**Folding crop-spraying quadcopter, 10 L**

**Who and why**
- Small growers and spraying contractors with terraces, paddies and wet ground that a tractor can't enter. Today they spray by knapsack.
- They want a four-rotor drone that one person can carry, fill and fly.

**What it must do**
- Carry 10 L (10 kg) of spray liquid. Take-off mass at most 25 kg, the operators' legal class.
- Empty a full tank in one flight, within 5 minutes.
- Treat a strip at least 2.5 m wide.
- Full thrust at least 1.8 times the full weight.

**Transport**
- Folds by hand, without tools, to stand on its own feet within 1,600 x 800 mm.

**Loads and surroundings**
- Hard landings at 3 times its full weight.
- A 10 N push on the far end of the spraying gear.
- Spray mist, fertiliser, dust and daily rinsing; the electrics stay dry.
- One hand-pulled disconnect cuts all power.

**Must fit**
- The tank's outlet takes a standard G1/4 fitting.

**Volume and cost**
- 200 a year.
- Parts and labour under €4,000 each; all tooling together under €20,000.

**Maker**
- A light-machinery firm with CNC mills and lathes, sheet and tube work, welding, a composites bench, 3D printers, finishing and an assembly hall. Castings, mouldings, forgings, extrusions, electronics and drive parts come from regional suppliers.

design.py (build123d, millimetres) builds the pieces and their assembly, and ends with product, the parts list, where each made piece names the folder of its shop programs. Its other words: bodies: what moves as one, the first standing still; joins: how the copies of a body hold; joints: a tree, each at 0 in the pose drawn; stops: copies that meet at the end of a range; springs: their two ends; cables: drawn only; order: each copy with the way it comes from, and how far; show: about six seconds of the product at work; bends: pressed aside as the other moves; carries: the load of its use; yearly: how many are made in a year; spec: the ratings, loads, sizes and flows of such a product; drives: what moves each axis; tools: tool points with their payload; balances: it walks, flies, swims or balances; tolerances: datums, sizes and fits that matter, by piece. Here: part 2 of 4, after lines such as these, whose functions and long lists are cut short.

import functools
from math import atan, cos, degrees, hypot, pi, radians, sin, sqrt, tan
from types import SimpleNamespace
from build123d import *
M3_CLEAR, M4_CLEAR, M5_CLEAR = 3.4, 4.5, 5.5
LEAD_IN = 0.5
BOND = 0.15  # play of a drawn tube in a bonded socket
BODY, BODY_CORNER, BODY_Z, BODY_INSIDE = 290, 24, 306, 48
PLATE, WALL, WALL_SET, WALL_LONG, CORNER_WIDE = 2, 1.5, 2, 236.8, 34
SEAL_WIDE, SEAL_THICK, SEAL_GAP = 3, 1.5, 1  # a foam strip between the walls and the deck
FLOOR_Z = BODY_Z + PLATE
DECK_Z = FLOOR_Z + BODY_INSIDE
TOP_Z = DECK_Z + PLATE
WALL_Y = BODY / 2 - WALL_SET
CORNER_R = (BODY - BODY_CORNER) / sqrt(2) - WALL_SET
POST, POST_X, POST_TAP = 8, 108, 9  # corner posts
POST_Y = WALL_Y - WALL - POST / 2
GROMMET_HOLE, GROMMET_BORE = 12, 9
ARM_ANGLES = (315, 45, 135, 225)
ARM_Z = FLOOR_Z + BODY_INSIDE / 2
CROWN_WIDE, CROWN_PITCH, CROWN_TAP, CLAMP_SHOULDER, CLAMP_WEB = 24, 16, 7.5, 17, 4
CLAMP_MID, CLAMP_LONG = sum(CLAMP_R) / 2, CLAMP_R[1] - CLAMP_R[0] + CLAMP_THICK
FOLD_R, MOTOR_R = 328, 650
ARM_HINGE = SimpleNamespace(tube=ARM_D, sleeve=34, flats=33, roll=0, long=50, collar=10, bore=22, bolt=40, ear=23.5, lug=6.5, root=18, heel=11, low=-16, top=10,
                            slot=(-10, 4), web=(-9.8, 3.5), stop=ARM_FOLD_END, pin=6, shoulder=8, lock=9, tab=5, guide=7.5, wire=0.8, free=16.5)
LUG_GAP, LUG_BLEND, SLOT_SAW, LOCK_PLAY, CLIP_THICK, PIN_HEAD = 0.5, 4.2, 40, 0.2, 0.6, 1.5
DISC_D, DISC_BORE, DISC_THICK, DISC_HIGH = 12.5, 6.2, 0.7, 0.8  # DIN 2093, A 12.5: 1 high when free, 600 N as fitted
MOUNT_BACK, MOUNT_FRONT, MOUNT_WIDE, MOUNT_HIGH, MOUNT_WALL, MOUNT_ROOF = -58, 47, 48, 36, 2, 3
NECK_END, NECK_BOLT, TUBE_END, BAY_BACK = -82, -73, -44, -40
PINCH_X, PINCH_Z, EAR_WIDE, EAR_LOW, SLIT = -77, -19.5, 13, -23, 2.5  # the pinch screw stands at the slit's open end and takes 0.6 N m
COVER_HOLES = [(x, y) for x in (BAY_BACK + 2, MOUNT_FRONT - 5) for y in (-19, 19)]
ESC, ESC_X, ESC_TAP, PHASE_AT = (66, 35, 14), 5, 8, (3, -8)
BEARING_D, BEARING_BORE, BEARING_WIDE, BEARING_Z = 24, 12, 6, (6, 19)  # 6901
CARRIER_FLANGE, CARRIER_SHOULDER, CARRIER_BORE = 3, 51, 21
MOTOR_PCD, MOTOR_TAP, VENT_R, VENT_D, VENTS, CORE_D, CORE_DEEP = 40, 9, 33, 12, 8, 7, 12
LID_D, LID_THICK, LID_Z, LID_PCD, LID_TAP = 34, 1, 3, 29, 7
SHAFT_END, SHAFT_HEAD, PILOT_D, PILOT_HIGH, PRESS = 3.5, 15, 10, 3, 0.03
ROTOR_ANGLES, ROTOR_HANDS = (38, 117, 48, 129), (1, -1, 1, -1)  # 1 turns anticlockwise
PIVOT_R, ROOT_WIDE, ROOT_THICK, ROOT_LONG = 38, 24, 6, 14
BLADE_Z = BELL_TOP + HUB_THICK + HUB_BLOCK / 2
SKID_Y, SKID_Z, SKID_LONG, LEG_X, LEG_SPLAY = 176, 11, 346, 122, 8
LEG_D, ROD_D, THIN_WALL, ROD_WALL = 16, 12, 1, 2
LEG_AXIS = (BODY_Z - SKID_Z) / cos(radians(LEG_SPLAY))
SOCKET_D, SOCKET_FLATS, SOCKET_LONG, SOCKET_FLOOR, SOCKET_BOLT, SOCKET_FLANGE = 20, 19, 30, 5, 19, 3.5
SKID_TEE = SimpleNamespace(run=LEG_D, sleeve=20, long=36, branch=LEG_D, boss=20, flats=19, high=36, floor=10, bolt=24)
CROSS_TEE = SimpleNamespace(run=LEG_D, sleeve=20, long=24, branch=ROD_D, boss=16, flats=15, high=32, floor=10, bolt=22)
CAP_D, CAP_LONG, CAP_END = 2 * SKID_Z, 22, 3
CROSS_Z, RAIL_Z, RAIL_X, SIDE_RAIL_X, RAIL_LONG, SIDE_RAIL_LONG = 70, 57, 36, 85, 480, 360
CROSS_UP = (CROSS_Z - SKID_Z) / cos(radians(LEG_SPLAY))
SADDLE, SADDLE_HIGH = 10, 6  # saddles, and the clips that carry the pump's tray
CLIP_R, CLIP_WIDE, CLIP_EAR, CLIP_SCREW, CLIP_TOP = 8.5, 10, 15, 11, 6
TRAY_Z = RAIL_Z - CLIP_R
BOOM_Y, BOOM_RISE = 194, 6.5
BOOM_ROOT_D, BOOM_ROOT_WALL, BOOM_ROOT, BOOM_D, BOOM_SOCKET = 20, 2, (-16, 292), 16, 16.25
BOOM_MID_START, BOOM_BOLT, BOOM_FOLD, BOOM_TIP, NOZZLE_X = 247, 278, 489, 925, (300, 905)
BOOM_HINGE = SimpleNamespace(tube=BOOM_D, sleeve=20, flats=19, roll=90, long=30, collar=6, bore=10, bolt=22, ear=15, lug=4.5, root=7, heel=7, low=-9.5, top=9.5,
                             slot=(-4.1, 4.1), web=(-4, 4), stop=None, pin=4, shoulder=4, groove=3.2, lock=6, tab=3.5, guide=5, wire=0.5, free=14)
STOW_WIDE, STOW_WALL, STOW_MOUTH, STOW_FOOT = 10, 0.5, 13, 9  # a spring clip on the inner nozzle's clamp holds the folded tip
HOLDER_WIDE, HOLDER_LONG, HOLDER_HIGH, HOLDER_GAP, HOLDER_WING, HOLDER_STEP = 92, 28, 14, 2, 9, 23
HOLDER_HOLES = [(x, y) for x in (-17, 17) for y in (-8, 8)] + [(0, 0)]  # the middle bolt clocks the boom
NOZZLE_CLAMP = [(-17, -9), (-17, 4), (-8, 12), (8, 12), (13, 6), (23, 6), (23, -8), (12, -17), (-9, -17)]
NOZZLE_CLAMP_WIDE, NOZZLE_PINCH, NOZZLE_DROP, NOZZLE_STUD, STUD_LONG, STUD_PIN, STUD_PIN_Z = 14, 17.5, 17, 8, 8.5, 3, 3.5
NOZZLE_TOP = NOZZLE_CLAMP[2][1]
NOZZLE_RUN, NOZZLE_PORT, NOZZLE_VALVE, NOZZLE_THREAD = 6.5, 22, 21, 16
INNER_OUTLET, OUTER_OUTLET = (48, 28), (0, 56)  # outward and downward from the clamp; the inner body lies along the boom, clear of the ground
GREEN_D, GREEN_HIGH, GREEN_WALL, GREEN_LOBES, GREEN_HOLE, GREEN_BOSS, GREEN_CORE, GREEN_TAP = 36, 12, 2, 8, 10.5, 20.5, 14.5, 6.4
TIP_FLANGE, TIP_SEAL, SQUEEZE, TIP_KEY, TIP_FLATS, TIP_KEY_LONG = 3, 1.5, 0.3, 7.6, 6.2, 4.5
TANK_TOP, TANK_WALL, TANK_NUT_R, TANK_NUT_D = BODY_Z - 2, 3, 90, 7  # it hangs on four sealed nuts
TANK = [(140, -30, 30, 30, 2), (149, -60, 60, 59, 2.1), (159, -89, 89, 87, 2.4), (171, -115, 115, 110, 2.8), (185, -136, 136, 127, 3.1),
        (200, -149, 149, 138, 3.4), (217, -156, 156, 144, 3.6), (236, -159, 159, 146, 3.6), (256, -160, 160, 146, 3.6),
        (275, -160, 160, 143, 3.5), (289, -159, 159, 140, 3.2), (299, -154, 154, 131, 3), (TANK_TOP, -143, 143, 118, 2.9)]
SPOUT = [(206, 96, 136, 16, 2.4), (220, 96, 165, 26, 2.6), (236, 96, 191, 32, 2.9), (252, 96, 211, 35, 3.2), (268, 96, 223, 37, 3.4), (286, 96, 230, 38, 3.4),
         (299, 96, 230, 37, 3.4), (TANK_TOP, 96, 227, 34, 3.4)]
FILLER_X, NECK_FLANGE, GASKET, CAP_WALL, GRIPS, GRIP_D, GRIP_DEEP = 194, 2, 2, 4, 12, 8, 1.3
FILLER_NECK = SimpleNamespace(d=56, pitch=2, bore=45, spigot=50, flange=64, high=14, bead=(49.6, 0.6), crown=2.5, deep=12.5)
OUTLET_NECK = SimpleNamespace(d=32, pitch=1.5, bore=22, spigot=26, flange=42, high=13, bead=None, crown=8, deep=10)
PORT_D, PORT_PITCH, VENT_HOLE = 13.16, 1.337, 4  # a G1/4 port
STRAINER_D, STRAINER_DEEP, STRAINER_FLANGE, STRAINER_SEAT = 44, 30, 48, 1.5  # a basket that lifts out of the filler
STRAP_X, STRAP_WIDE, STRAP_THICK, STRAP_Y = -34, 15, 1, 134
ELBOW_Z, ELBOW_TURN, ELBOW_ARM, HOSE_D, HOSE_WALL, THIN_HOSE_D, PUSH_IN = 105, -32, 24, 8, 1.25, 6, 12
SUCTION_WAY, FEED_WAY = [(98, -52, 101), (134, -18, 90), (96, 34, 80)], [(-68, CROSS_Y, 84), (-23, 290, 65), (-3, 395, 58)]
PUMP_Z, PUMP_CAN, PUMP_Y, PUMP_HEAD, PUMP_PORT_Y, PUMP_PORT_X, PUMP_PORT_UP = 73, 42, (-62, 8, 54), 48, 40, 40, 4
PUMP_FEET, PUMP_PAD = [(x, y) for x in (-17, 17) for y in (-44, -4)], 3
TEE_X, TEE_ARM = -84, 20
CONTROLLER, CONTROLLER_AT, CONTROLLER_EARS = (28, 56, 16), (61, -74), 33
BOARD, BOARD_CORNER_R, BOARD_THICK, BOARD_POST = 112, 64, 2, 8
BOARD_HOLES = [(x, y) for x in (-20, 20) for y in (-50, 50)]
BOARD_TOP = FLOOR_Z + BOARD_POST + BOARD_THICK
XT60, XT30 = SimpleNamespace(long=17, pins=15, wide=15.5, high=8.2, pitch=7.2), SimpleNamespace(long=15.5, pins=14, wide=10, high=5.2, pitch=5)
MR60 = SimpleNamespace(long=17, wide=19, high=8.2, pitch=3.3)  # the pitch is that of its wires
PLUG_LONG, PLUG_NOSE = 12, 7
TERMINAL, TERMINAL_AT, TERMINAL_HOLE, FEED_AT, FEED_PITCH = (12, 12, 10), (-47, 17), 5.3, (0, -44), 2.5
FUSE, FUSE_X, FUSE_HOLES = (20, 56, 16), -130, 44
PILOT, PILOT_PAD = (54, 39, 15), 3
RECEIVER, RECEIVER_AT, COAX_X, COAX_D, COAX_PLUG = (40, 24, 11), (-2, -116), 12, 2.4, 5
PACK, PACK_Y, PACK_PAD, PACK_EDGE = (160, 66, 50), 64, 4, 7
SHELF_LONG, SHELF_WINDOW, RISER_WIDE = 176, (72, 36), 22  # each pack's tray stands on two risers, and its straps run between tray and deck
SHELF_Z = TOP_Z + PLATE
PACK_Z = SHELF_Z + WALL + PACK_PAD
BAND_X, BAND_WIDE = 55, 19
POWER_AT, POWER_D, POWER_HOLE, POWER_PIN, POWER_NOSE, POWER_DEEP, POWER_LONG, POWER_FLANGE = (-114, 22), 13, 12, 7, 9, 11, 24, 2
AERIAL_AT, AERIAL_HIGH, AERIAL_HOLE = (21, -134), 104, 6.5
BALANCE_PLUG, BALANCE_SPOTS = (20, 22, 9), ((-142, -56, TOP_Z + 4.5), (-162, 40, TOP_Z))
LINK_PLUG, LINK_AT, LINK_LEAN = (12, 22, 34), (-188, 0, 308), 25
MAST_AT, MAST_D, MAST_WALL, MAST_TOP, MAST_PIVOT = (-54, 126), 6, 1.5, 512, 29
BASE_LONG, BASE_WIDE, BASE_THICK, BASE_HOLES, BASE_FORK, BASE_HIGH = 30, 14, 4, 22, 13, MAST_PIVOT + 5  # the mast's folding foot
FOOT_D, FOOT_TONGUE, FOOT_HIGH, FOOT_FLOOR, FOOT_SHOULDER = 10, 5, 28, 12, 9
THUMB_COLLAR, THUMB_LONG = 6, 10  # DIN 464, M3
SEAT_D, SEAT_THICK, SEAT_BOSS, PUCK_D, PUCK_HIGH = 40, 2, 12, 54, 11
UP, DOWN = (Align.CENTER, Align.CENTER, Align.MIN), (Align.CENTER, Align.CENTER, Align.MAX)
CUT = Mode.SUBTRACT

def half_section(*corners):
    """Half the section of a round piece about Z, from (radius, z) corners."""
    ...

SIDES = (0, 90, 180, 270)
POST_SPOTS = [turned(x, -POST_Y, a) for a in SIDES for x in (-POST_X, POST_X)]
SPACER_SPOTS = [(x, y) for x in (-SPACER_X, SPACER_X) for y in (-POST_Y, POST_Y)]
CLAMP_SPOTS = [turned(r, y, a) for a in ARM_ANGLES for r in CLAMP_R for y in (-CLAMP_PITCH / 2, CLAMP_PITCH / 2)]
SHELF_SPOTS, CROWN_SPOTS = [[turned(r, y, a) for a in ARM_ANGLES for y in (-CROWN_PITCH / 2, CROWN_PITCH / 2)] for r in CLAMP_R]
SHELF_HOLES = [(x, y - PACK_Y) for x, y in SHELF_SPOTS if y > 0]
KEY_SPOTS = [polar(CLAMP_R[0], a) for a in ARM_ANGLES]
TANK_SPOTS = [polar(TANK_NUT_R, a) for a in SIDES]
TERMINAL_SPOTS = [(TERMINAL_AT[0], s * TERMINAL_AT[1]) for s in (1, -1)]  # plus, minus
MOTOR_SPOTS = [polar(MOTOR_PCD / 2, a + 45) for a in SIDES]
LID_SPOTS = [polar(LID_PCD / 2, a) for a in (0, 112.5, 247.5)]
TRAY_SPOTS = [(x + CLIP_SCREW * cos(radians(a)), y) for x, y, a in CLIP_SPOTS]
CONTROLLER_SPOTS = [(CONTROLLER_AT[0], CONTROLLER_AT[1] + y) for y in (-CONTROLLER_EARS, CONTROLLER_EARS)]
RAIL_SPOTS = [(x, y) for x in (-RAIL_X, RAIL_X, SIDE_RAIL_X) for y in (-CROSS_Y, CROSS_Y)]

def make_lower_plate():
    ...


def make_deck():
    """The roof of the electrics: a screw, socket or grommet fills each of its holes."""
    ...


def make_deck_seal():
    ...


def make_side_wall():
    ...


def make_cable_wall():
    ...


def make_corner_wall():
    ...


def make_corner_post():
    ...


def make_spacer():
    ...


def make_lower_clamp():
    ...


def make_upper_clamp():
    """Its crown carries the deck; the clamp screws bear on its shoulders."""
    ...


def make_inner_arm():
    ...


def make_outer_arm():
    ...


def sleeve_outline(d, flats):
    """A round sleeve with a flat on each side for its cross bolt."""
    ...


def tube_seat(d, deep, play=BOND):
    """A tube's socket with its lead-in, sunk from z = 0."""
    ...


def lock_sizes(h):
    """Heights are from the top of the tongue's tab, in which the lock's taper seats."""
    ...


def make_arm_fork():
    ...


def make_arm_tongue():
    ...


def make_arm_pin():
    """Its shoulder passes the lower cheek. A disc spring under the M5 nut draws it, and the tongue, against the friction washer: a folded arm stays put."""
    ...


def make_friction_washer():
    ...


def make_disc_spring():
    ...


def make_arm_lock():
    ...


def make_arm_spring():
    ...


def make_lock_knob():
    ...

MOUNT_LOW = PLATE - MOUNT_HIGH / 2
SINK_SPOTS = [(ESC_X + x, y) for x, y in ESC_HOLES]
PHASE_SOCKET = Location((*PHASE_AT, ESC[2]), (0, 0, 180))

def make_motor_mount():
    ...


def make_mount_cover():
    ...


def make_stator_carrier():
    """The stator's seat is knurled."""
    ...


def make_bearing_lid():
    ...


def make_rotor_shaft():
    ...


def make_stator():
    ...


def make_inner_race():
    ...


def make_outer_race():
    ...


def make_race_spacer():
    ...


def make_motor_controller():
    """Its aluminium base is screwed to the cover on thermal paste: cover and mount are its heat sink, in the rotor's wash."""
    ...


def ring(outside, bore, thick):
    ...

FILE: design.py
def tee(t):
    """The run lies along X and the branch rises along Z."""
    shoulder = t.sleeve / 2 + 1
    with BuildPart() as fitting:
        with BuildSketch(Plane.YZ):
            Circle(t.sleeve / 2)
        extrude(amount=t.long / 2, both=True)
        Box(t.boss + 1, t.sleeve, shoulder, align=UP)
        extrude(Pos(0, 0, shoulder) * Rot(0, 0, 90) * sleeve_outline(t.boss, t.flats), t.high - shoulder, dir=(0, 0, 1))
        Cylinder((t.run + BOND) / 2, t.long, rotation=(0, 90, 0), mode=CUT)
        chamfer([e for e in fitting.edges().filter_by(GeomType.CIRCLE) if abs(e.radius - (t.run + BOND) / 2) < 0.01], LEAD_IN)
        revolve(Pos(0, 0, t.high) * tube_seat(t.branch, t.high - t.floor), Axis.Z, mode=CUT)
        with Locations((0, 0, 0), (0, 0, t.bolt)):
            Cylinder(M3_CLEAR / 2, 2 * t.sleeve, rotation=(90, 0, 0), mode=CUT)
    return fitting.part


def make_skid_tee():
    return tee(SKID_TEE)


def make_cross_tee():
    return tee(CROSS_TEE)


def make_skid_cap():
    with BuildPart() as cap:
        Cylinder(CAP_D / 2, CAP_LONG, align=UP)
        fillet(cap.edges().sort_by(Axis.Z)[-1], CAP_END)
        Cylinder(LEG_D / 2 - 0.2, CAP_LONG - CAP_END, align=UP, mode=CUT)
    return cap.part


def make_saddle():
    with BuildPart() as saddle:
        Box(SADDLE, SADDLE, SADDLE_HIGH)
        with Locations(Location((0, 0, (CROSS_Z - RAIL_Z) / 2), (0, 90, 0)), Location((0, 0, (RAIL_Z - CROSS_Z) / 2), (90, 0, 0))):
            Cylinder(ROD_D / 2, SADDLE, mode=CUT)
        Hole(M3_CLEAR / 2)
    return saddle.part


def make_rail_clip():
    with BuildPart() as clip:
        with BuildSketch(Plane.XZ) as outline:
            Circle(CLIP_R)
            Polygon((0, -CLIP_R), (CLIP_EAR, -CLIP_R), (CLIP_EAR, CLIP_TOP), (0, CLIP_TOP), align=None)
            fillet([v for v in outline.vertices() if abs(v.Y - CLIP_TOP) < 0.01 and v.X < CLIP_R], 3.2)
            Circle(ROD_D / 2, mode=CUT)
            Rectangle(CLIP_EAR, SLIT, align=(Align.MIN, Align.CENTER), mode=CUT)
        extrude(amount=CLIP_WIDE / 2, both=True)
        with Locations((CLIP_SCREW, 0)):
            Hole(1.5)
            Cylinder(M3_CLEAR / 2, CLIP_R, align=DOWN, mode=CUT)
    return clip.part


def make_pump_tray():
    with BuildPart() as tray:
        with BuildSketch() as outline:
            Polygon((-44, -80), (44, -80), (44, -116), (103, -116), (103, -32), (44, -32), (44, 76), (-44, 76), align=None)
            fillet(outline.vertices(), 5)
            with Locations((0, 32)):
                RectangleRounded(56, 52, 6, mode=CUT)
            with Locations(*TRAY_SPOTS, *PUMP_FEET, *CONTROLLER_SPOTS):
                Circle(M3_CLEAR / 2, mode=CUT)
        extrude(amount=PLATE)
    return tray.part


# ---------------------------------------------------------------- boom and nozzles

def make_boom_holder():
    """The lower half; the upper is the same piece, turned over."""
    with BuildPart() as holder:
        with Locations((0, 0, -HOLDER_GAP / 2)):
            Box(HOLDER_WIDE, HOLDER_LONG, HOLDER_WING - HOLDER_GAP / 2, align=DOWN)
            Box(2 * HOLDER_STEP, HOLDER_LONG, HOLDER_HIGH - HOLDER_GAP / 2, align=DOWN)
        Cylinder(BOOM_ROOT_D / 2, 2 * HOLDER_LONG, rotation=(90 - BOOM_RISE, 0, 0), mode=CUT)
        with Locations((-RAIL_X, 0), (RAIL_X, 0)):
            Cylinder(ROD_D / 2, HOLDER_LONG, rotation=(90, 0, 0), mode=CUT)
        with Locations(*HOLDER_HOLES):
            Hole(M3_CLEAR / 2)
    return holder.part


def make_boom_plug():
    r = BOOM_D / 2 - THIN_WALL
    ribs = [corner for z in (-2, -5, -8) for corner in ((r - 0.6, z), (r + 0.25, z), (r - 0.6, z - 1))]
    with BuildPart() as stopper:
        revolve(half_section((0, 1.5), (r, 1.5), (BOOM_D / 2, 1), (BOOM_D / 2, 0), (r - 0.6, 0), *ribs, (r - 0.6, -10), (r - 1.8, -10), (r - 1.8, 0), (0, 0)), Axis.Z)
    return stopper.part


def make_nozzle_clamp():
    with BuildPart() as clamp:
        with BuildSketch(Plane.YZ) as outline:
            Polygon(*NOZZLE_CLAMP[::-1], align=None)
            fillet([v for v in outline.vertices() if v.X < 20], 4)
            Circle(BOOM_D / 2, mode=CUT)
            Rectangle(30, SLIT, align=(Align.MIN, Align.CENTER), mode=CUT)
        extrude(amount=NOZZLE_CLAMP_WIDE / 2, both=True)
        with Locations((0, NOZZLE_PINCH)):
            Hole(2)
            Cylinder(M4_CLEAR / 2, 10, align=UP, mode=CUT)
        Cylinder(2, NOZZLE_TOP, align=UP, mode=CUT)  # for the key screw, which places the clamp on its tube
        Cylinder(NOZZLE_STUD / 2, NOZZLE_DROP, align=DOWN, mode=CUT)
        with Locations((0, 0, STUD_PIN_Z - NOZZLE_DROP)):  # a spring pin holds and clocks the nozzle's stud
            Cylinder(STUD_PIN / 2, NOZZLE_CLAMP_WIDE, rotation=(0, 90, 0), mode=CUT)
    return clamp.part


def make_nozzle_pin():
    return ring(STUD_PIN + PRESS, STUD_PIN - 1.2, NOZZLE_CLAMP_WIDE)


# the folded tip lies in its clip when the outer clamp's key screw meets the boom's root
BOOM_DROOP = (2 * BOOM_HINGE.ear - NOZZLE_TOP - 2.2 - BOOM_ROOT_D / 2) / (NOZZLE_X[1] - BOOM_FOLD)
STOW_HIGH = round(2 * BOOM_HINGE.ear - BOOM_DROOP * (BOOM_FOLD - NOZZLE_X[0] + STOW_WIDE) - NOZZLE_TOP, 1)


def make_stow_clip():
    r = BOOM_D / 2
    lip = STOW_HIGH + sqrt(r ** 2 - (STOW_MOUTH / 2) ** 2)
    with BuildPart() as clip:
        with BuildSketch(Plane.YZ):
            for wall, mode in ((STOW_WALL, Mode.ADD), (0, CUT)):
                mouth = STOW_MOUTH / 2 + 1.2 * wall
                with Locations((0, STOW_WALL - wall)):
                    Rectangle(STOW_FOOT + 2 * wall, STOW_HIGH, align=(Align.CENTER, Align.MIN), mode=mode)
                with Locations((0, STOW_HIGH)):
                    Circle(r + wall, mode=mode)
                Polygon((-mouth, lip), (mouth, lip), (mouth + 2, lip + 4), (-mouth - 2, lip + 4), align=None, mode=mode)
        extrude(amount=STOW_WIDE / 2, both=True)
        Hole(M4_CLEAR / 2)
    return clip.part


def tip_key(play):
    """Its flats set the fan along the boom."""
    return Rot(0, 0, 90) * sleeve_outline(TIP_KEY + play, TIP_FLATS + play)


def nozzle_body(reach, drop):
    """Push-in ports along X feed an anti-drip valve. A body that reaches along the boom passes the liquid on as well."""
    end, valve = (reach + NOZZLE_PORT, 12) if reach else (0, -10)
    with BuildPart() as body:
        Cylinder((NOZZLE_STUD - BOND) / 2, STUD_LONG, align=UP)
        with Locations((0, 0, STUD_PIN_Z)):
            Cylinder(STUD_PIN / 2, NOZZLE_STUD, rotation=(0, 90, 0), mode=CUT)
        Cylinder(8.5, 2 * NOZZLE_RUN, align=DOWN)
        with Locations((reach, 0)):
            Cylinder(8.5, drop - 12, align=DOWN)
            Cylinder(NOZZLE_THREAD / 2, drop, align=DOWN)
        with BuildSketch(Plane.YZ.offset(-NOZZLE_PORT)), Locations((0, -NOZZLE_RUN)):
            Circle(6)
        extrude(amount=NOZZLE_PORT + end)
        with BuildSketch(Plane.YZ.offset(valve)), Locations((0, -NOZZLE_RUN)):  # the duct from the valve to the outlet
            Rectangle(9, 9, align=(Align.CENTER, Align.MAX))
        extrude(amount=reach - valve)
        with BuildSketch(Plane.YZ.offset(valve)), Locations((0, -NOZZLE_VALVE)):
            Circle(10.5)
        extrude(amount=15)
        with BuildSketch(Plane.YZ.offset(3)), Locations((0, -NOZZLE_VALVE)):
            Circle(13.5)
            with PolarLocations(15, 10):
                Circle(2.5, mode=CUT)
        extrude(amount=11)
        with Locations(Location((-NOZZLE_PORT, 0, -NOZZLE_RUN), (0, -90, 0))):
            CounterBoreHole(2.5, (HOSE_D if reach else THIN_HOSE_D) / 2, PUSH_IN, NOZZLE_PORT + end)
        if reach:
            with Locations(Location((end, 0, -NOZZLE_RUN), (0, 90, 0))):
                Hole(THIN_HOSE_D / 2, PUSH_IN)
        with Locations((reach, 0, 2 - NOZZLE_RUN)):
            Cylinder(3, drop, align=DOWN, mode=CUT)
        extrude(Pos(reach, 0, -drop) * tip_key(LOCK_PLAY), TIP_KEY_LONG, dir=(0, 0, 1), mode=CUT)
    return body.part


def make_inner_nozzle():
    return nozzle_body(*INNER_OUTLET)


def make_outer_nozzle():
    return nozzle_body(*OUTER_OUTLET)


def nozzle_cap_blank():
    """As moulded, with the core hole of its thread."""
    with BuildPart() as cap:
        with BuildSketch() as grip:
            RegularPolygon(GREEN_D / 2, GREEN_LOBES)
            fillet(grip.vertices(), 6)
        extrude(amount=GREEN_HIGH, taper=-1)
        with BuildSketch(Plane.XY.offset(GREEN_WALL)) as well:
            RegularPolygon(GREEN_D / 2 - GREEN_WALL, GREEN_LOBES)
            fillet(well.vertices(), 4)
        extrude(amount=GREEN_HIGH, taper=-1, mode=CUT)
        Cone(GREEN_BOSS / 2 + 0.3, GREEN_BOSS / 2, GREEN_HIGH, align=UP)
        fillet(cap.edges().filter_by_position(Axis.Z, GREEN_WALL - 0.1, GREEN_WALL + 0.1), 0.7)
        with Locations((0, 0, GREEN_WALL)):
            Cone(GREEN_CORE / 2 - 0.12, GREEN_CORE / 2, GREEN_HIGH, align=UP, mode=CUT)
        Hole(GREEN_HOLE / 2)
    return cap.part


def make_nozzle_cap():
    with BuildPart() as cap:
        add(nozzle_cap_blank())
        with Locations((0, 0, GREEN_HIGH)):
            Hole(NOZZLE_THREAD / 2, GREEN_TAP)
    return cap.part


def make_nozzle_tip():
    with BuildPart() as tip:
        revolve(half_section((7, TIP_FLANGE), (7, 0), (5, 0), (5, -4), (3.5, -6), (0.6, -6), (0.6, -3), (2, -1), (2, TIP_FLANGE)), Axis.Z)
        with BuildSketch(Plane.XY.offset(TIP_FLANGE)):
            add(tip_key(0))
            Circle(2, mode=CUT)
        extrude(amount=TIP_KEY_LONG)
        with Locations((0, 0, -6)):
            Box(10, 1.4, 3, mode=CUT)
    return tip.part


def make_tip_seal():
    return ring(14, 8, TIP_SEAL)


# ---------------------------------------------------------------- tank

def tank_section(z, x0, x1, half, n):
    turns = [k * pi / 16 for k in range(32)]
    reach = [(abs(cos(t)) ** n + abs(sin(t)) ** n) ** (-1 / n) for t in turns]
    points = [Vector((x0 + x1) / 2 + (x1 - x0) / 2 * r * cos(t), half * r * sin(t), z) for t, r in zip(turns, reach)]
    return Face(Wire([Edge.make_spline(points, periodic=True, parameters=list(range(33)))]))


def inset(rows, wall):
    """The rows of the room inside a wall: each moves square to the side's slope."""
    inner = []
    for k, (z, x0, x1, half, n) in enumerate(rows):
        below, above = rows[max(k - 1, 0)], rows[min(k + 1, len(rows) - 1)]
        slopes = [(above[i] - below[i]) / (above[0] - below[0]) for i in (1, 2, 3)]
        lift = wall * {0: 1, len(rows) - 1: -1}.get(k, sin(atan(slopes[2])))
        step = [wall * hypot(1, s) for s in slopes]
        inner.append((z + lift, x0 + slopes[0] * lift + step[0], x1 + slopes[1] * lift - step[1], half + slopes[2] * lift - step[2], n))
    return inner


@functools.cache
def tank_body(wall=0):
    """The tank's outside, or with a wall the room in it."""
    with BuildPart() as body:
        for rows in (TANK, SPOUT):
            loft([tank_section(*row) for row in inset(rows, wall)])
    return body.part


def make_tank():
    with BuildPart() as tank:
        add(tank_body())
        add(tank_body(TANK_WALL), mode=CUT)
        for x, y, z, d in [(FILLER_X, 0, SPOUT[-1][0], FILLER_NECK.spigot), (0, 0, TANK[0][0], OUTLET_NECK.spigot), *[(x, y, TANK_TOP, TANK_NUT_D) for x, y in TANK_SPOTS]]:
            with Locations((x, y, z)):
                Cylinder(d / 2, 4 * TANK_WALL, mode=CUT)
    return tank.part


def neck_outside(n):
    """From the mouth down to the flange, which is spin-welded to the tank at z = 0."""
    r, root, top, bead = n.d / 2, n.d / 2 - 0.7 * n.pitch, n.high, []
    if n.bead:  # it seals under a hand's torque
        top -= n.bead[1]
        bead = [(n.bead[0] / 2, n.high), (n.bead[0] / 2, top)]
    return [*bead, (root, top), (r, top - 0.7 * n.pitch), (r, NECK_FLANGE + 2 * n.pitch), (root, NECK_FLANGE + 2 * n.pitch), (root, NECK_FLANGE),
            (n.flange / 2, NECK_FLANGE), (n.flange / 2, 0)]


def neck_spigot(n):
    return [(n.spigot / 2 - LEAD_IN, -TANK_WALL), (n.spigot / 2, LEAD_IN - TANK_WALL), (n.spigot / 2, 0)]


def neck(n):
    with BuildPart() as fitting:
        revolve(half_section((n.bore / 2, n.high), *neck_outside(n), *neck_spigot(n)[::-1], (n.bore / 2, -TANK_WALL)), Axis.Z)
    return fitting.part


def make_filler_neck():
    with BuildPart() as fitting:
        add(neck(FILLER_NECK))
        with Locations((0, 0, FILLER_NECK.high)):
            Hole(STRAINER_FLANGE / 2, STRAINER_SEAT)
    return fitting.part


def make_outlet_neck():
    return neck(OUTLET_NECK)


def screw_cap(n):
    """Its crown lies on z = 0 and it opens upward; the gasket lies in the thread's relief, and flutes give the grip."""
    r, rim, relief = n.d / 2, n.crown + n.deep, n.crown + 2 * n.pitch
    with BuildPart() as cap:
        revolve(half_section((0, 0), (r + CAP_WALL - 1.5, 0), (r + CAP_WALL, 1.5), (r + CAP_WALL, rim), (r, rim), (r, relief), (r + 0.2, relief), (r + 0.2, n.crown), (0, n.crown)), Axis.Z)
        with PolarLocations(r + CAP_WALL + GRIP_D / 2 - GRIP_DEEP, GRIPS):
            Cylinder(GRIP_D / 2, rim, align=UP, mode=CUT)
    return cap.part


def make_filler_cap():
    with BuildPart() as cap:
        add(screw_cap(FILLER_NECK))
        Hole(VENT_HOLE / 2)
    return cap.part


def make_outlet_cap():
    with BuildPart() as cap:
        add(screw_cap(OUTLET_NECK))
        Hole(PORT_D / 2)
    return cap.part


def make_filler_gasket():
    return ring(FILLER_NECK.d + 0.45, FILLER_NECK.bore, GASKET)


def make_outlet_gasket():
    return ring(OUTLET_NECK.d + 0.4, OUTLET_NECK.bore, GASKET)


def make_vent():
    with BuildPart() as vent:
        revolve(half_section((0.75, -1.5), (4, -1.5), (4.5, 0), (VENT_HOLE / 2, 0), (VENT_HOLE / 2, FILLER_NECK.crown), (2.4, FILLER_NECK.crown), (1.5, 6), (0.75, 6)), Axis.Z)
    return vent.part


def make_strainer():
    r, rim = STRAINER_D / 2, STRAINER_SEAT - SQUEEZE  # the cap's gasket holds the rim down
    with BuildPart() as strainer:
        revolve(half_section((0, -STRAINER_DEEP), (r, -STRAINER_DEEP), (r, 0), (STRAINER_FLANGE / 2 - 0.25, 0), (STRAINER_FLANGE / 2 - 0.25, rim),
                             (r - 1, rim), (r - 1, 1 - STRAINER_DEEP), (0, 1 - STRAINER_DEEP)), Axis.Z)
        with Locations((0, 0, 2 - STRAINER_DEEP)), PolarLocations(r, 8):  # the mesh is left out of its windows
            Box(6, 12, STRAINER_DEEP - 8, align=UP, mode=CUT)
    return strainer.part


def make_tank_nut():
    with BuildPart() as nut:
        Cylinder(6, BODY_Z - TANK_TOP, align=UP)
        Cylinder(TANK_NUT_D / 2, 14, align=DOWN)
        with Locations((0, 0, -TANK_WALL)):  # the bulge that setting raises
            Cylinder(5, 1.2, align=DOWN)
        with Locations((0, 0, BODY_Z - TANK_TOP)):
            Hole(2.5, 14)
    return nut.part


def strap_line(x, off):
    """The strap's way at x: over the lower plate, through its slots and round the tank."""
    girth = section(tank_body(), Plane.YZ.offset(x), mode=Mode.PRIVATE).wire()
    fine = sorted((p for k in range(1200) if (p := girth @ (k / 1200)).Z < TANK[-3][0]), key=lambda p: atan(p.Y / (TANK_TOP - p.Z)))
    way = [fine[round(k * (len(fine) - 1) / 48)] for k in range(49)]
    ahead = [(way[min(k + 1, 48)] - way[max(k - 1, 0)]).normalized() for k in range(49)]
    out = [(x, p.Y + off * t.Z, p.Z - off * t.Y) for p, t in zip(way, ahead)]
    slot = STRAP_Y - STRAP_THICK / 2 + off
    with BuildLine() as line:
        Spline(*out)
        Polyline(out[-1], (x, slot, BODY_Z - 2), (x, slot, FLOOR_Z + off), (x, -slot, FLOOR_Z + off), (x, -slot, BODY_Z - 2), out[0])
    return Face(line.wire())


def make_tank_strap():
    edges = (STRAP_X - STRAP_WIDE / 2, STRAP_X + STRAP_WIDE / 2)
    with BuildPart() as strap:
        loft([strap_line(x, STRAP_THICK + 0.1) for x in edges])
        loft([strap_line(x + s * 0.1, 0.1) for x, s in zip(edges, (-1, 1))], mode=CUT)
    return strap.part


# ---------------------------------------------------------------- pump and fittings

def make_elbow():
    drop = OUTLET.position.Z - ELBOW_Z
    with BuildPart() as elbow:
        Cylinder(PORT_D / 2, 7, align=UP)
        with BuildSketch():
            RegularPolygon(8.5, 6, major_radius=False)
        extrude(amount=-5)
        Cylinder(6, drop + 6.5, align=DOWN)
        with Locations(Location((0, 0, -drop), (0, 90, 0))):
            Cylinder(7, ELBOW_ARM, align=UP)
            Cylinder(3, ELBOW_ARM, align=UP, mode=CUT)
        with Locations(Location((ELBOW_ARM, 0, -drop), (0, 90, 0))):
            Hole(HOSE_D / 2, PUSH_IN)
        with Locations((0, 0, -drop - 3)):
            Cylinder(3.5, drop + 12, align=UP, mode=CUT)
    return elbow.part


def make_hose_tee():
    with BuildPart() as fitting:
        Cylinder(7, 2 * TEE_ARM, rotation=(90, 0, 0))
        with Locations(Rot(0, 90, 0)):
            Cylinder(6.8, TEE_ARM, align=UP)
            Cylinder(2.75, TEE_ARM, align=UP, mode=CUT)
        Cylinder(3, 2 * TEE_ARM, rotation=(90, 0, 0), mode=CUT)
        with Locations(Plane.YZ.offset(TEE_ARM), Plane.XZ.offset(TEE_ARM), Plane.ZX.offset(TEE_ARM)):
            Hole(HOSE_D / 2, PUSH_IN)
    return fitting.part


def hose(start, through, end):
    """start and end are the mouths of two push-in fittings, with z the way that the liquid runs."""
    first, last, straight = Plane(start), Plane(end), (-PUSH_IN, -8, -4, 0, 4, 10)
    with BuildPart() as length:
        with BuildLine():
            Spline(*[first.offset(k).origin for k in straight], *through, *[last.offset(-k).origin for k in straight[::-1]], tangents=(first.z_dir, last.z_dir))
        with BuildSketch(first.offset(-PUSH_IN)):
            Circle(HOSE_D / 2)
            Circle(HOSE_D / 2 - HOSE_WALL, mode=CUT)
        sweep()
    return length.part


def make_suction_hose():
    return hose(ELBOW * Pos(ELBOW_ARM, 0, ELBOW_Z - OUTLET.position.Z) * TO_RIGHT, SUCTION_WAY, Pos(PUMP_PORT_X, PUMP_PORT_Y, PORT_Z) * TO_LEFT)


def make_feed_hose(j):
    side = 2 * j - 1
    return hose(Pos(TEE_X, PUMP_PORT_Y + side * TEE_ARM, PORT_Z) * (TO_FRONT, TO_BACK)[j], [(x, side * y, z) for x, y, z in FEED_WAY],
                NOZZLES[2 * j] * Pos(-NOZZLE_PORT, 0, -NOZZLE_RUN) * TO_RIGHT)


PUMP_FOOT = TRAY_Z + PUMP_PAD - PUMP_Z


def make_pump():
    back, face, front = PUMP_Y
    with BuildPart() as pump:
        with BuildSketch(Plane.XZ.offset(-back)):
            Circle(PUMP_CAN / 2)
        extrude(amount=back - face)
        fillet(pump.edges().sort_by(Axis.Y)[0], 3)
        with BuildSketch(Plane.XZ.offset(-face)):
            RectangleRounded(PUMP_HEAD, PUMP_HEAD, 9)
        extrude(amount=face - front)
        with Locations((0, (PUMP_FEET[0][1] + PUMP_FEET[1][1]) / 2, PUMP_FOOT)):
            Box(44, 52, 6, align=UP)
        with Locations(Location((0, PUMP_PORT_Y, PUMP_PORT_UP), (0, 90, 0))):
            Cylinder(7.5, 2 * PUMP_PORT_X)
            Cylinder(2.75, 2 * PUMP_PORT_X, mode=CUT)
        with Locations(*[Location((s * PUMP_PORT_X, PUMP_PORT_Y, PUMP_PORT_UP), (0, s * 90, 0)) for s in (-1, 1)]):
            Hole(HOSE_D / 2, PUSH_IN)
        with Locations(Location((0, PUMP_PORT_Y, 0), (90, 0, 0))):  # the diaphragm's chamber
            Cylinder(16, 8, mode=CUT)
        with Locations(*[(x, y, PUMP_FOOT) for x, y in PUMP_FEET]):
            Cylinder(1.5, 6, align=UP, mode=CUT)
        add(pump_rotor(0.5), mode=CUT)
    return pump.part


def pump_rotor(gap):
    back, face, _ = PUMP_Y
    with BuildPart() as rotor:
        for r, y0, y1, air in ((2.5, back - 1, face + 18, gap / 10), (14, back + 14, face - 10, gap), (6, back + 7, back + 14, gap)):  # shaft, armature, commutator
            with BuildSketch(Plane.XZ.offset(air - y0)):
                Circle(r + air)
            extrude(amount=y0 - y1 - 2 * air)
        with BuildSketch(Plane.XZ.offset(gap - face - 6)), Locations((0 if gap else 1.5, 0)):  # the eccentric
            Circle(10 if gap else 8)
        extrude(amount=-8 - 2 * gap)
    return rotor.part


def make_pump_rotor():
    return pump_rotor(0)


def make_pump_pad():
    return ring(10, M3_CLEAR, PUMP_PAD)


def make_pump_controller():
    with BuildPart() as case:
        Box(*CONTROLLER, align=UP)
        Box(14, 2 * CONTROLLER_EARS + 8, 4, align=UP)
        with Locations((0, 0, CONTROLLER[2])), GridLocations(0, 9, 1, 5):
            Box(CONTROLLER[0], 4, 8, mode=CUT)
        with GridLocations(0, 2 * CONTROLLER_EARS, 1, 2):
            Hole(1.5)
    return case.part


# ---------------------------------------------------------------- electrics

def make_power_board():
    with BuildPart() as board:
        with BuildSketch():
            Rectangle(BOARD, BOARD)
            Rectangle(2 * BOARD_CORNER_R, 2 * BOARD_CORNER_R, rotation=45, mode=Mode.INTERSECT)
            with Locations(*BOARD_HOLES):
                Circle(1.6, mode=CUT)
            with PolarLocations(BOARD_CORNER_R - XT60.pins, 4, 45), GridLocations(0, XT60.pitch, 1, 2):
                Circle(1.35, mode=CUT)
            with Locations((BOARD / 2 - XT30.pins, 0)), GridLocations(0, XT30.pitch, 1, 2):
                Circle(0.95, mode=CUT)
            with Locations(*TERMINAL_SPOTS):
                Circle(TERMINAL_HOLE / 2, mode=CUT)
        extrude(amount=BOARD_THICK)
    return board.part


def make_board_post():
    with BuildPart() as post:
        with BuildSketch():
            RegularPolygon(2.75, 6, major_radius=False)
        extrude(amount=BOARD_POST)
        Hole(1.5)
    return post.part


def keyed_outline(xt, wall):
    """Two corners are cut off, so that the plug goes in one way only."""
    with BuildSketch(Plane.YZ) as outline:
        with Locations((0, xt.high / 2)):
            Rectangle(xt.wide - 2 * wall, xt.high - 2 * wall)
        chamfer(outline.vertices().group_by(Axis.X)[-1], xt.high / 4 - wall / 2)
    return outline.sketch


def socket(xt):
    with BuildPart() as shell:
        extrude(keyed_outline(xt, 0), xt.long, dir=(-1, 0, 0))
        extrude(keyed_outline(xt, 0.8), PLUG_NOSE, dir=(-1, 0, 0), mode=CUT)
    return shell.part


def plug(xt):
    with BuildPart() as shell:
        extrude(keyed_outline(xt, 0), PLUG_LONG, dir=(1, 0, 0))
        extrude(keyed_outline(xt, 0.8 - PRESS / 2), PLUG_NOSE, dir=(-1, 0, 0))
    return shell.part


def case(size, edge):
    with BuildPart() as box:
        with BuildSketch():
            RectangleRounded(*size[:2], edge)
        extrude(amount=size[2])
    return box.part


def make_main_terminal():
    with BuildPart() as terminal:
        Box(*TERMINAL, align=UP)
        chamfer(terminal.edges().filter_by(Axis.X).group_by(Axis.Z)[-1], 2)
        Cylinder(TERMINAL_HOLE / 2 - 0.15, BOARD_THICK + 0.5, align=DOWN)
    return terminal.part


def make_main_fuse():
    with BuildPart() as holder:
        add(case(FUSE, 3))
        chamfer(holder.edges().group_by(Axis.Z)[-1], 2)
        with GridLocations(0, FUSE_HOLES, 1, 2):
            Cylinder(1.5, 8, align=UP, mode=CUT)
    return holder.part


def make_flight_controller():
    with BuildPart() as pilot:
        add(case(PILOT, 3))
        chamfer(pilot.edges().group_by(Axis.Z)[-1], 1)
    return pilot.part


def make_damping_pad():
    return case((PILOT[0] - 4, PILOT[1] - 4, PILOT_PAD), 3)


def make_receiver():
    with BuildPart() as receiver:
        add(case(RECEIVER, 2))
        with Locations((COAX_X, 0, RECEIVER[2])):  # an MMCX socket
            Hole(COAX_D / 2, 3)
    return receiver.part


def make_aerial_plug():
    with BuildPart() as shell:
        Cylinder(2, COAX_PLUG, align=UP)
        Cylinder((COAX_D + PRESS) / 2, 2.6, align=DOWN)
    return shell.part


def make_pack_tray():
    with BuildPart() as tray:
        with BuildSketch():
            RectangleRounded(SHELF_LONG, PACK[1], 4)
            RectangleRounded(*SHELF_WINDOW, 6, mode=CUT)
            with Locations(*SHELF_HOLES):
                Circle(M3_CLEAR / 2, mode=CUT)
        extrude(amount=WALL)
    return tray.part


def make_tray_riser():
    """The one at the tray's other end is the same piece, turned over."""
    with BuildPart() as riser:
        with BuildSketch():
            with Locations(((SHELF_LONG - RISER_WIDE) / 2, 0)):
                RectangleRounded(RISER_WIDE, PACK[1], 4)
            with Locations(*SHELF_HOLES):
                Circle(M3_CLEAR / 2, mode=CUT)
        extrude(amount=PLATE)
    return riser.part

def make_pack_pad():
    """It ends short of the tray's screws."""
    return case((SHELF_LONG - 2 * RISER_WIDE + 2, PACK[1] - 6, PACK_PAD), 5)


def make_pack():
    with BuildPart() as pack:
        Box(*PACK, align=UP)
        fillet(pack.edges(), PACK_EDGE)
        with BuildSketch(Plane.YZ.offset(-PACK[0] / 2 - 1)), Locations((0, PACK[2] / 2 + 0.5)):  # the shroud over the leads
            RectangleRounded(PACK[1] + 2, PACK[2] + 1, PACK_EDGE)
        extrude(amount=12)
    return pack.part


def make_pack_strap():
    high = PACK[2] + PACK_PAD + WALL
    with BuildPart() as strap:
        for off, mode in ((STRAP_THICK, Mode.ADD), (0, CUT)):
            with BuildSketch(Plane.YZ) as loop:
                with Locations((0, high / 2)):
                    Rectangle(PACK[1] + 2 * off, high + 2 * off)
                fillet(loop.vertices().group_by(Axis.Y)[-1], PACK_EDGE + off)
            extrude(amount=BAND_WIDE / 2, both=True, mode=mode)
    return strap.part


def make_buckle():
    with BuildPart() as buckle:
        with BuildSketch(Plane.XZ):
            RectangleRounded(BAND_WIDE - 4, 9, 2)
            RectangleRounded(BAND_WIDE - 10, 3, 1, mode=CUT)
        extrude(amount=2)
    return buckle.part


def power_nose(z, s):
    """A sleeve that stands out from the face z the way s, round a sunk female contact."""
    r, pin, tip = (POWER_NOSE + PRESS) / 2, POWER_PIN / 2, z + s * POWER_DEEP
    return [(r, z), (r, tip - s * 0.3), (r - 0.3, tip), (pin, tip), (pin, z), (0, z)]


def power_hood(z, s):
    """A well in the face z, which looks the way s, round a pin that ends 2 inside it."""
    r, pin, floor = POWER_NOSE / 2, POWER_PIN / 2, z - s * (POWER_DEEP + LEAD_IN)
    return [(r, z), (r, floor), (pin, floor), (pin, z - s * 3), (pin - 1, z - s * 2), (0, z - s * 2)]


def deck_socket(mouth):
    with BuildPart() as shell:
        revolve(half_section((0, -16), (5, -16), (POWER_HOLE / 2 - 0.2, -6), (POWER_HOLE / 2 + 0.35, -PLATE), (POWER_HOLE / 2, -PLATE), (POWER_HOLE / 2, 0),
                             (8, 0), (8, POWER_FLANGE), *mouth(POWER_FLANGE, 1)), Axis.Z)
    return shell.part


PLUG_HIGH = (POWER_LONG, POWER_LONG - POWER_DEEP)  # plus, minus


def pack_plug(mouth, high):
    """Plus and minus are of opposite genders, so that neither fits the other's socket, and no contact lies bare."""
    with BuildPart() as shell:
        revolve(half_section((0, high), (4.5, high), (POWER_D / 2, high - 4), (POWER_D / 2, 0), *mouth(0, -1)), Axis.Z)
    return shell.part


def make_plus_socket():
    return deck_socket(power_nose)


def make_plus_plug():
    return pack_plug(power_hood, PLUG_HIGH[0])


def make_power_socket():
    return deck_socket(power_hood)


def make_power_plug():
    return pack_plug(power_nose, PLUG_HIGH[1])


def make_link_plug():
    with BuildPart() as shell:
        Box(*LINK_PLUG, align=DOWN)
        fillet(shell.edges().filter_by(Axis.Z), 4)
        with Locations((0, 0, -LINK_PLUG[2] * 0.7)), GridLocations(LINK_PLUG[0], 0, 2, 1):
            Box(1.5, 12, 8, mode=CUT)
    return shell.part


def make_balance_plug():
    with BuildPart() as shell:
        Box(*BALANCE_PLUG)
        fillet(shell.edges(), 2)
        with Locations((-BALANCE_PLUG[0] / 2, 0, 0)):
            Box(8, 17, 4, mode=CUT)
    return shell.part


def make_grommet(wall, leads):
    """It closes round each lead."""
    r = GROMMET_HOLE / 2
    with BuildPart() as grommet:
        revolve(half_section((0, -1.5), (r + 1.5, -1.5), (r + 1.5, 0), (r, 0), (r, wall), (r + 1.5, wall), (r + 1.5, wall + 1.5), (0, wall + 1.5)), Axis.Z)
        for x, d in leads:
            with Locations((x, 0)):
                Hole(d / 2)
    return grommet.part


def make_wire_bush():
    r = VENT_D / 2 + 0.2
    with BuildPart() as bush:
        revolve(half_section((GROMMET_BORE / 2, -1), (VENT_D / 2 + 1, -1), (VENT_D / 2 + 1, 0), (r, 0), (r, MOUNT_ROOF + CARRIER_FLANGE),
                             (GROMMET_BORE / 2, MOUNT_ROOF + CARRIER_FLANGE)), Axis.Z)
    return bush.part


def make_aerial():
    with BuildPart() as aerial:
        revolve(half_section((0, -9), (3.175, -9), (3.175, 0), (4.8, 0), (4.8, 48), (3, 56), (2.5, AERIAL_HIGH - 1), (1.5, AERIAL_HIGH), (0, AERIAL_HIGH)), Axis.Z)
    return aerial.part


def make_aerial_nut():
    with BuildPart() as nut:
        with BuildSketch():
            RegularPolygon(4, 6, major_radius=False)
            Circle(3.175, mode=CUT)
        extrude(amount=2)
    return nut.part


# ---------------------------------------------------------------- antenna mast

BASE_FLOOR = MAST_PIVOT - FOOT_D / 2 - 0.05


def make_mast_base():
    """The thumb screw's collar passes the near cheek, and squeezes the foot against the far one."""
    with BuildPart() as base:
        with BuildSketch():
            SlotOverall(BASE_LONG + 2, BASE_WIDE)
        extrude(amount=BASE_THICK)
        Box(BASE_FORK, BASE_WIDE, BASE_HIGH, align=UP)
        with Locations((LOCK_PLAY / 2, 0, BASE_FLOOR)):
            Box(FOOT_TONGUE + LOCK_PLAY, BASE_WIDE, BASE_HIGH, align=UP, mode=CUT)
        with GridLocations(BASE_HOLES, 0, 2, 1):
            Hole(1.5)
        with Locations(Location((0, 0, MAST_PIVOT), (0, 90, 0))):
            Cylinder(1.5, BASE_FORK, mode=CUT)
            Cylinder((THUMB_COLLAR + LOCK_PLAY) / 2, BASE_FORK, align=UP, mode=CUT)
    return base.part


def make_mast_foot():
    """The pivot is X. The square heel stops the mast upright; the round one lets it fold to +y."""
    r = FOOT_D / 2
    with BuildPart() as foot:
        with BuildSketch(Plane.YZ) as heel:
            Polygon((-r, -r), (r, -r), (r, FOOT_SHOULDER), (-r, FOOT_SHOULDER), align=None)
            fillet(heel.vertices().group_by(Axis.Y)[0].sort_by(Axis.X)[-1], r)
        extrude(amount=FOOT_TONGUE / 2, both=True)
        Cylinder(r, 4 * FOOT_D, mode=Mode.INTERSECT)
        with Locations((0, 0, FOOT_SHOULDER)):
            Cylinder(r, FOOT_HIGH - FOOT_SHOULDER, align=UP)
        with Locations((0, 0, FOOT_HIGH)):
            Hole((MAST_D + BOND) / 2, FOOT_HIGH - FOOT_FLOOR)
        Cylinder(M3_CLEAR / 2, FOOT_D, rotation=(0, 90, 0), mode=CUT)
    return foot.part


SEAT_OUTSIDE = [(FOOT_D / 2 - 0.5, -SEAT_BOSS), (FOOT_D / 2, 0.5 - SEAT_BOSS), (FOOT_D / 2, -SEAT_THICK), (SEAT_D / 2, -SEAT_THICK), (SEAT_D / 2, 0)]


def make_antenna_seat():
    with BuildPart() as seat:
        revolve(half_section((0, -SEAT_BOSS), *SEAT_OUTSIDE, (0, 0)), Axis.Z)
        with Locations((0, 0, -SEAT_THICK)):
            Cylinder((MAST_D + BOND) / 2, SEAT_BOSS, align=DOWN, mode=CUT)
    return seat.part


def make_antenna():
    with BuildPart() as puck:
        with BuildSketch(Plane.XZ):
            with BuildLine():
                Polyline((0, PUCK_HIGH), (0, 0), (PUCK_D / 2 - 2, 0), (PUCK_D / 2, 2), (PUCK_D / 2, 5))
                TangentArc((0, PUCK_HIGH), (PUCK_D / 2, 5), tangent=(1, 0))
            make_face()
        revolve(axis=Axis.Z)
    return puck.part


# ---------------------------------------------------------------- standard parts

HEADS = {"ISO7380": {2.5: (4.7, 1.4, 1.5), 3: (5.7, 1.65, 2), 4: (7.6, 2.2, 2.5), 5: (9.5, 2.75, 3)}, "ISO4762": {3: (5.5, 3, 2.5), 4: (7, 4, 3)}}
LOCKNUTS, M4_WASHER, M5_WASHER = {3: (5.5, 2.4, 4), 4: (7, 3.2, 5), 5: (8, 4.7, 6.2)}, (9, 4.3, 0.8), (10, 5.3, 1)


@functools.cache
def make_screw(name):
    """From its name, such as ISO7380 M3x8."""
    kind, size = name.split(" M")
    d, long = map(float, size.split("x"))
    head, high, key = HEADS[kind][d]
    crown = [(head / 2, 0.15 * high), (0.46 * head, 0.4 * high), (0.24 * head, high)] if kind == "ISO7380" else [(head / 2, 0.9 * high), (0.45 * head, high)]
    with BuildPart() as screw:
        revolve(half_section((0, -long), (0.38 * d, -long), (d / 2, 0.12 * d - long), (d / 2, 0), (head / 2, 0), *crown, (0, high)), Axis.Z)
        with BuildSketch(Plane.XY.offset(high)):
            RegularPolygon(key / 2, 6, major_radius=False)
        extrude(amount=-0.55 * high, mode=CUT)
    return screw.part


def make_locknut(d):
    flats, metal, high = LOCKNUTS[d]
    with BuildPart() as nut:
        with BuildSketch():
            RegularPolygon(flats / 2, 6, major_radius=False)
        extrude(amount=metal)
        with Locations((0, 0, metal)):
            Cone(0.47 * flats, 0.4 * flats, high - metal, align=UP)
        Hole(d / 2)
    return nut.part


def make_e_clip(groove, outside):
    with BuildPart() as clip:
        with BuildSketch():
            Circle(outside / 2)
            Circle(groove / 2, mode=CUT)
            Rectangle(outside, 0.85 * groove, align=(Align.MIN, Align.CENTER), mode=CUT)
        extrude(amount=CLIP_THICK)
    return clip.part


def make_thumb_screw():
    with BuildPart() as screw:
        revolve(half_section((0, -THUMB_LONG), (1.5, -THUMB_LONG), (1.5, 0), (THUMB_COLLAR / 2, 0), (THUMB_COLLAR / 2, 5), (6, 5), (6, 7.5), (0, 7.5)), Axis.Z)
    return screw.part


# ---------------------------------------------------------------- where things lie

def within(frames, *places):
    return [frame * place for frame in frames for place in places]


def spots(points, z, turn=Rot()):
    return [Pos(x, y, z) * turn for x, y in points]


OVER, TO_FRONT, TO_BACK, TO_RIGHT, TO_LEFT = Rot(180, 0, 0), Rot(90, 0, 0), Rot(-90, 0, 0), Rot(0, 90, 0), Rot(0, -90, 0)  # where a piece's +z looks
HALF_TURN = Rot(0, 0, 180)
WALLS = [Rot(0, 0, a) * Pos(0, WALL - WALL_Y, ARM_Z) * TO_FRONT for a in (0, 180, 270, 90)]
ARMS = [Pos(0, 0, ARM_Z) * Rot(0, 0, a) for a in ARM_ANGLES]
FOLDS = within(ARMS, Pos(FOLD_R, 0, 0))
ARM_PINS = within(FOLDS, Pos(0, ARM_HINGE.ear, 0))
ARM_LOCK, BOOM_LOCK = lock_sizes(ARM_HINGE), lock_sizes(BOOM_HINGE)
ARM_LOCKS = within(FOLDS, Pos(0, -ARM_HINGE.ear, ARM_LOCK.z))
# a cross bolt is its middle, and the width that it draws together
ARM_BOLTS = [(fold * Pos(x, 0, 0) * TO_FRONT, ARM_HINGE.flats) for fold in FOLDS for x in (-ARM_HINGE.bolt, ARM_HINGE.bolt, MOTOR_R + NECK_BOLT - FOLD_R)]
MOUNTS = within(ARMS, Pos(MOTOR_R, 0, 0))
MOTORS = within(MOUNTS, Pos(0, 0, MOUNT_HIGH / 2))
ROTORS = [motor * Rot(0, 0, spin - arm) for motor, spin, arm in zip(MOTORS, ROTOR_ANGLES, ARM_ANGLES)]
BLADES = within(ROTORS, Pos(PIVOT_R, 0, BLADE_Z), HALF_TURN * Pos(PIVOT_R, 0, BLADE_Z))
FLANKS = [Rot(), HALF_TURN]
LEGS = within(FLANKS, *[Pos(x, -SKID_Y, SKID_Z) * Rot(-LEG_SPLAY, 0, 0) for x in (-LEG_X, LEG_X)])
SKIDS = within(FLANKS, Pos(0, -SKID_Y, SKID_Z) * Rot(-LEG_SPLAY, 0, 0))
CROSS_TEES = [leg * Pos(0, 0, CROSS_UP) * turn for leg, turn in zip(LEGS, 2 * [TO_RIGHT, TO_LEFT])]
GEAR_BOLTS = [(place * TO_FRONT, wide) for leg, cross in zip(LEGS, CROSS_TEES) for place, wide in (
    (leg, SKID_TEE.sleeve), (leg * Pos(0, 0, SKID_TEE.bolt), SKID_TEE.flats), (cross, CROSS_TEE.sleeve), (leg * Pos(0, 0, LEG_AXIS - SOCKET_BOLT), SOCKET_FLATS))]
CROSS_BOLTS = [(cross * Pos(0, 0, CROSS_TEE.bolt) * TO_FRONT, CROSS_TEE.flats) for cross in CROSS_TEES]
RAIL_BOLTS = [(place, CROSS_Z - RAIL_Z + ROD_D) for place in spots(RAIL_SPOTS, (CROSS_Z + RAIL_Z) / 2)]
HOLDERS = within(FLANKS, Pos(0, -BOOM_Y, RAIL_Z))
HOLDER_BOLTS = [(place, 2 * HOLDER_HIGH) for place in within(HOLDERS, *spots(HOLDER_HOLES, 0))]
BOOMS = within(HOLDERS, Rot(0, 0, -90) * Rot(0, -BOOM_RISE, 0))
BOOM_FOLDS = within(BOOMS, Pos(BOOM_FOLD, 0, 0) * Rot(BOOM_HINGE.roll, 0, 0))
BOOM_PINS = within(BOOM_FOLDS, Pos(0, BOOM_HINGE.ear, BOOM_HINGE.top))
BOOM_LOCKS = within(BOOM_FOLDS, Pos(0, -BOOM_HINGE.ear, BOOM_LOCK.z))
BOOM_BOLTS = [(place, wide) for boom, fold in zip(BOOMS, BOOM_FOLDS) for place, wide in (
    (boom * Pos(BOOM_BOLT, 0, 0), BOOM_ROOT_D), *[(fold * Pos(x, 0, 0) * OVER, BOOM_HINGE.flats) for x in (-BOOM_HINGE.bolt, BOOM_HINGE.bolt)])]
NOZZLE_CLAMPS = within(BOOMS, *[Pos(x, 0, 0) for x in NOZZLE_X])
NOZZLES = within(NOZZLE_CLAMPS, Pos(0, 0, -NOZZLE_DROP))
TIPS = [nozzle * Pos(reach, 0, SQUEEZE - drop - TIP_SEAL - TIP_FLANGE) for nozzle, (reach, drop) in zip(NOZZLES, 2 * (INNER_OUTLET, OUTER_OUTLET))]
NECKS = [Pos(FILLER_X, 0, SPOUT[-1][0]), Pos(0, 0, TANK[0][0]) * OVER]
FILLER, OUTLET = [place * Pos(0, 0, n.high + GASKET - SQUEEZE + n.crown) * OVER for place, n in zip(NECKS, (FILLER_NECK, OUTLET_NECK))]
ELBOW = OUTLET * Rot(0, 0, ELBOW_TURN)
PORT_Z = PUMP_Z + PUMP_PORT_UP
ARM_SOCKETS = [Rot(0, 0, a) * Pos(BOARD_CORNER_R, 0, BOARD_TOP) for a in ARM_ANGLES]
PUMP_SOCKET = Pos(BOARD / 2, 0, BOARD_TOP)
PACKS = spots([(0, -PACK_Y), (0, PACK_Y)], PACK_Z)
SHELVES = within(FLANKS[::-1], Pos(0, PACK_Y, SHELF_Z))
MAST = Pos(*MAST_AT, TOP_Z + MAST_PIVOT) * Rot(0, 0, -90)  # it folds along the deck, inside the folded arm
COAX = Pos(*RECEIVER_AT, FLOOR_Z) * Pos(COAX_X, 0, RECEIVER[2])
LINK = Pos(*LINK_AT) * Rot(0, LINK_LEAN, 0)

# screws without a locknut are set in threadlocker
SCREWS = {
    "Post screw": "ISO7380 M3x8", "Wall screw": "ISO7380 M3x8", "Spacer screw": "ISO7380 M3x8", "Foot screw": "ISO7380 M3x8", "Clamp screw": "ISO4762 M3x25",
    "Key screw": "ISO7380 M3x14", "Socket screw": "ISO7380 M4x8", "Tank screw": "ISO7380 M5x12", "Board screw": "ISO7380 M3x5", "Base screw": "ISO7380 M3x6",
    "Arm bolt": "ISO4762 M3x40", "Pinch screw": "ISO4762 M3x12", "Cover screw": "ISO7380 M3x8", "Motor screw": "ISO4762 M4x10", "Lid screw": "ISO7380 M2.5x6",
    "Hub screw": "ISO7380 M3x20", "Gear bolt": "ISO7380 M3x25", "Cross bolt": "ISO7380 M3x20", "Rail bolt": "ISO7380 M3x30",
    "Holder bolt": "ISO7380 M3x35", "Boom bolt": "ISO7380 M3x25", "Clip screw": "ISO7380 M3x16", "Pump screw": "ISO7380 M3x10", "Controller screw": "ISO7380 M3x6",
    "Nozzle screw": "ISO7380 M4x14", "Deck screw": "ISO7380 M3x8", "Fuse screw": "ISO7380 M3x8", "Tray screw": "ISO7380 M3x12", "Sink screw": "ISO7380 M3x8",
    "Nozzle key": "ISO7380 M4x6"}


def copies(piece, places):
    return [place * piece for place in places]


def screws(name, places):
    return copies(make_screw(SCREWS[name]), places)


def heads(bolts):
    return [place * Pos(0, 0, wide / 2) for place, wide in bolts]


def nuts(bolts):
    return [place * OVER * Pos(0, 0, wide / 2) for place, wide in bolts]


if __name__ == "__main__":
    locknut = make_locknut(3)
    assembly = Compound(children=[
        Pos(0, 0, BODY_Z) * make_lower_plate(),  # Lower plate-1
        Pos(0, 0, DECK_Z) * make_deck(),  # Deck-1
        Pos(0, 0, DECK_Z - SEAL_THICK) * make_deck_seal(),  # Deck seal-1
        *copies(make_side_wall(), WALLS[:3]),  # Side wall
        WALLS[3] * make_cable_wall(),  # Cable wall-1
        *copies(make_corner_wall(), within(ARMS, Pos(CORNER_R - WALL, 0, 0) * Rot(0, 0, 90) * TO_FRONT)),  # Corner wall
        *copies(make_corner_post(), [Rot(0, 0, a) * Pos(x, -POST_Y, ARM_Z) for a in SIDES for x in (-POST_X, POST_X)]),  # Corner post
        *screws("Post screw", spots(POST_SPOTS, BODY_Z, OVER) + spots(POST_SPOTS, TOP_Z)),  # Post screw
        *screws("Wall screw", within(WALLS, Pos(-POST_X, 0, WALL), Pos(POST_X, 0, WALL))),  # Wall screw
        *copies(make_spacer(), spots(SPACER_SPOTS, FLOOR_Z)),  # Spacer
        *copies(locknut, spots(SPACER_SPOTS, BODY_Z, OVER)),  # Spacer nut
        *screws("Spacer screw", spots(SPACER_SPOTS, TOP_Z)),  # Spacer screw
        *copies(make_lower_clamp(), within(ARMS, Pos(CLAMP_MID, 0, 0))),  # Lower clamp
        *copies(make_upper_clamp(), within(ARMS, Pos(CLAMP_MID, 0, 0) * OVER)),  # Upper clamp
        *screws("Foot screw", spots(CLAMP_SPOTS, BODY_Z, OVER)),  # Foot screw
        *screws("Clamp screw", spots(CLAMP_SPOTS, ARM_Z + CLAMP_SHOULDER)),  # Clamp screw
        *screws("Deck screw", spots(CROWN_SPOTS, TOP_Z)),  # Deck screw
        *screws("Key screw", spots(KEY_SPOTS, BODY_Z, OVER)),  # Key screw

        *copies(make_inner_arm(), ARMS),  # Inner arm
        *copies(make_outer_arm(), ARMS),  # Outer arm
        *copies(make_arm_fork(), FOLDS),  # Arm fork
        *copies(make_arm_tongue(), FOLDS),  # Arm tongue
        *copies(make_arm_pin(), ARM_PINS),  # Arm pin
        *copies(make_friction_washer(), within(ARM_PINS, Pos(0, 0, ARM_HINGE.web[1]))),  # Friction washer
        *copies(make_disc_spring(), within(ARM_PINS, Pos(0, 0, ARM_HINGE.top))),  # Disc spring
        *copies(ring(*M5_WASHER), within(ARM_PINS, Pos(0, 0, ARM_HINGE.top + DISC_HIGH))),  # Pin washer
        *copies(make_locknut(5), within(ARM_PINS, Pos(0, 0, ARM_HINGE.top + DISC_HIGH + M5_WASHER[2]))),  # Pin nut
        *copies(make_arm_lock(), ARM_LOCKS),  # Arm lock
        *copies(make_arm_spring(), within(ARM_LOCKS, Pos(0, 0, ARM_HINGE.guide))),  # Arm spring
        *copies(make_lock_knob(), within(ARM_LOCKS, Pos(0, 0, ARM_LOCK.knob)) + within(BOOM_LOCKS, Pos(0, 0, BOOM_LOCK.knob))),  # Lock knob
        *screws("Arm bolt", heads(ARM_BOLTS)),  # Arm bolt
        *copies(locknut, nuts(ARM_BOLTS)),  # Arm nut
        *copies(make_motor_mount(), MOUNTS),  # Motor mount
        *screws("Pinch screw", within(MOUNTS, Pos(PINCH_X, -EAR_WIDE / 2, PINCH_Z) * TO_FRONT)),  # Pinch screw
        *copies(make_mount_cover(), within(MOUNTS, Pos(0, 0, -MOUNT_HIGH / 2))),  # Mount cover
        *screws("Cover screw", within(MOUNTS, *spots(COVER_HOLES, -MOUNT_HIGH / 2, OVER))),  # Cover screw
        *copies(make_motor_controller(), within(MOUNTS, Pos(ESC_X, 0, MOUNT_LOW))),  # Motor controller
        *screws("Sink screw", within(MOUNTS, *spots(SINK_SPOTS, -MOUNT_HIGH / 2, OVER))),  # Sink screw
        *copies(plug(MR60), within(MOUNTS, Pos(ESC_X, 0, MOUNT_LOW) * PHASE_SOCKET)),  # Phase plug

        *copies(make_stator_carrier(), MOTORS),  # Stator carrier
        *screws("Motor screw", within(MOTORS, *spots(MOTOR_SPOTS, -MOUNT_ROOF, OVER))),  # Motor screw
        *copies(make_wire_bush(), within(MOTORS, Pos(VENT_R, 0, -MOUNT_ROOF))),  # Wire bush
        *copies(make_stator(), MOTORS),  # Stator
        *copies(make_outer_race(), within(MOTORS, *[Pos(0, 0, z) for z in BEARING_Z])),  # Outer race
        *copies(make_inner_race(), within(MOTORS, *[Pos(0, 0, z) for z in BEARING_Z])),  # Inner race
        *copies(make_race_spacer(), within(MOTORS, Pos(0, 0, BEARING_Z[0] + BEARING_WIDE))),  # Race spacer
        *copies(make_bearing_lid(), within(MOTORS, Pos(0, 0, LID_Z - LID_THICK))),  # Bearing lid
        *screws("Lid screw", within(MOTORS, *spots(LID_SPOTS, LID_Z - LID_THICK, OVER))),  # Lid screw
        *copies(make_rotor_shaft(), ROTORS),  # Rotor shaft
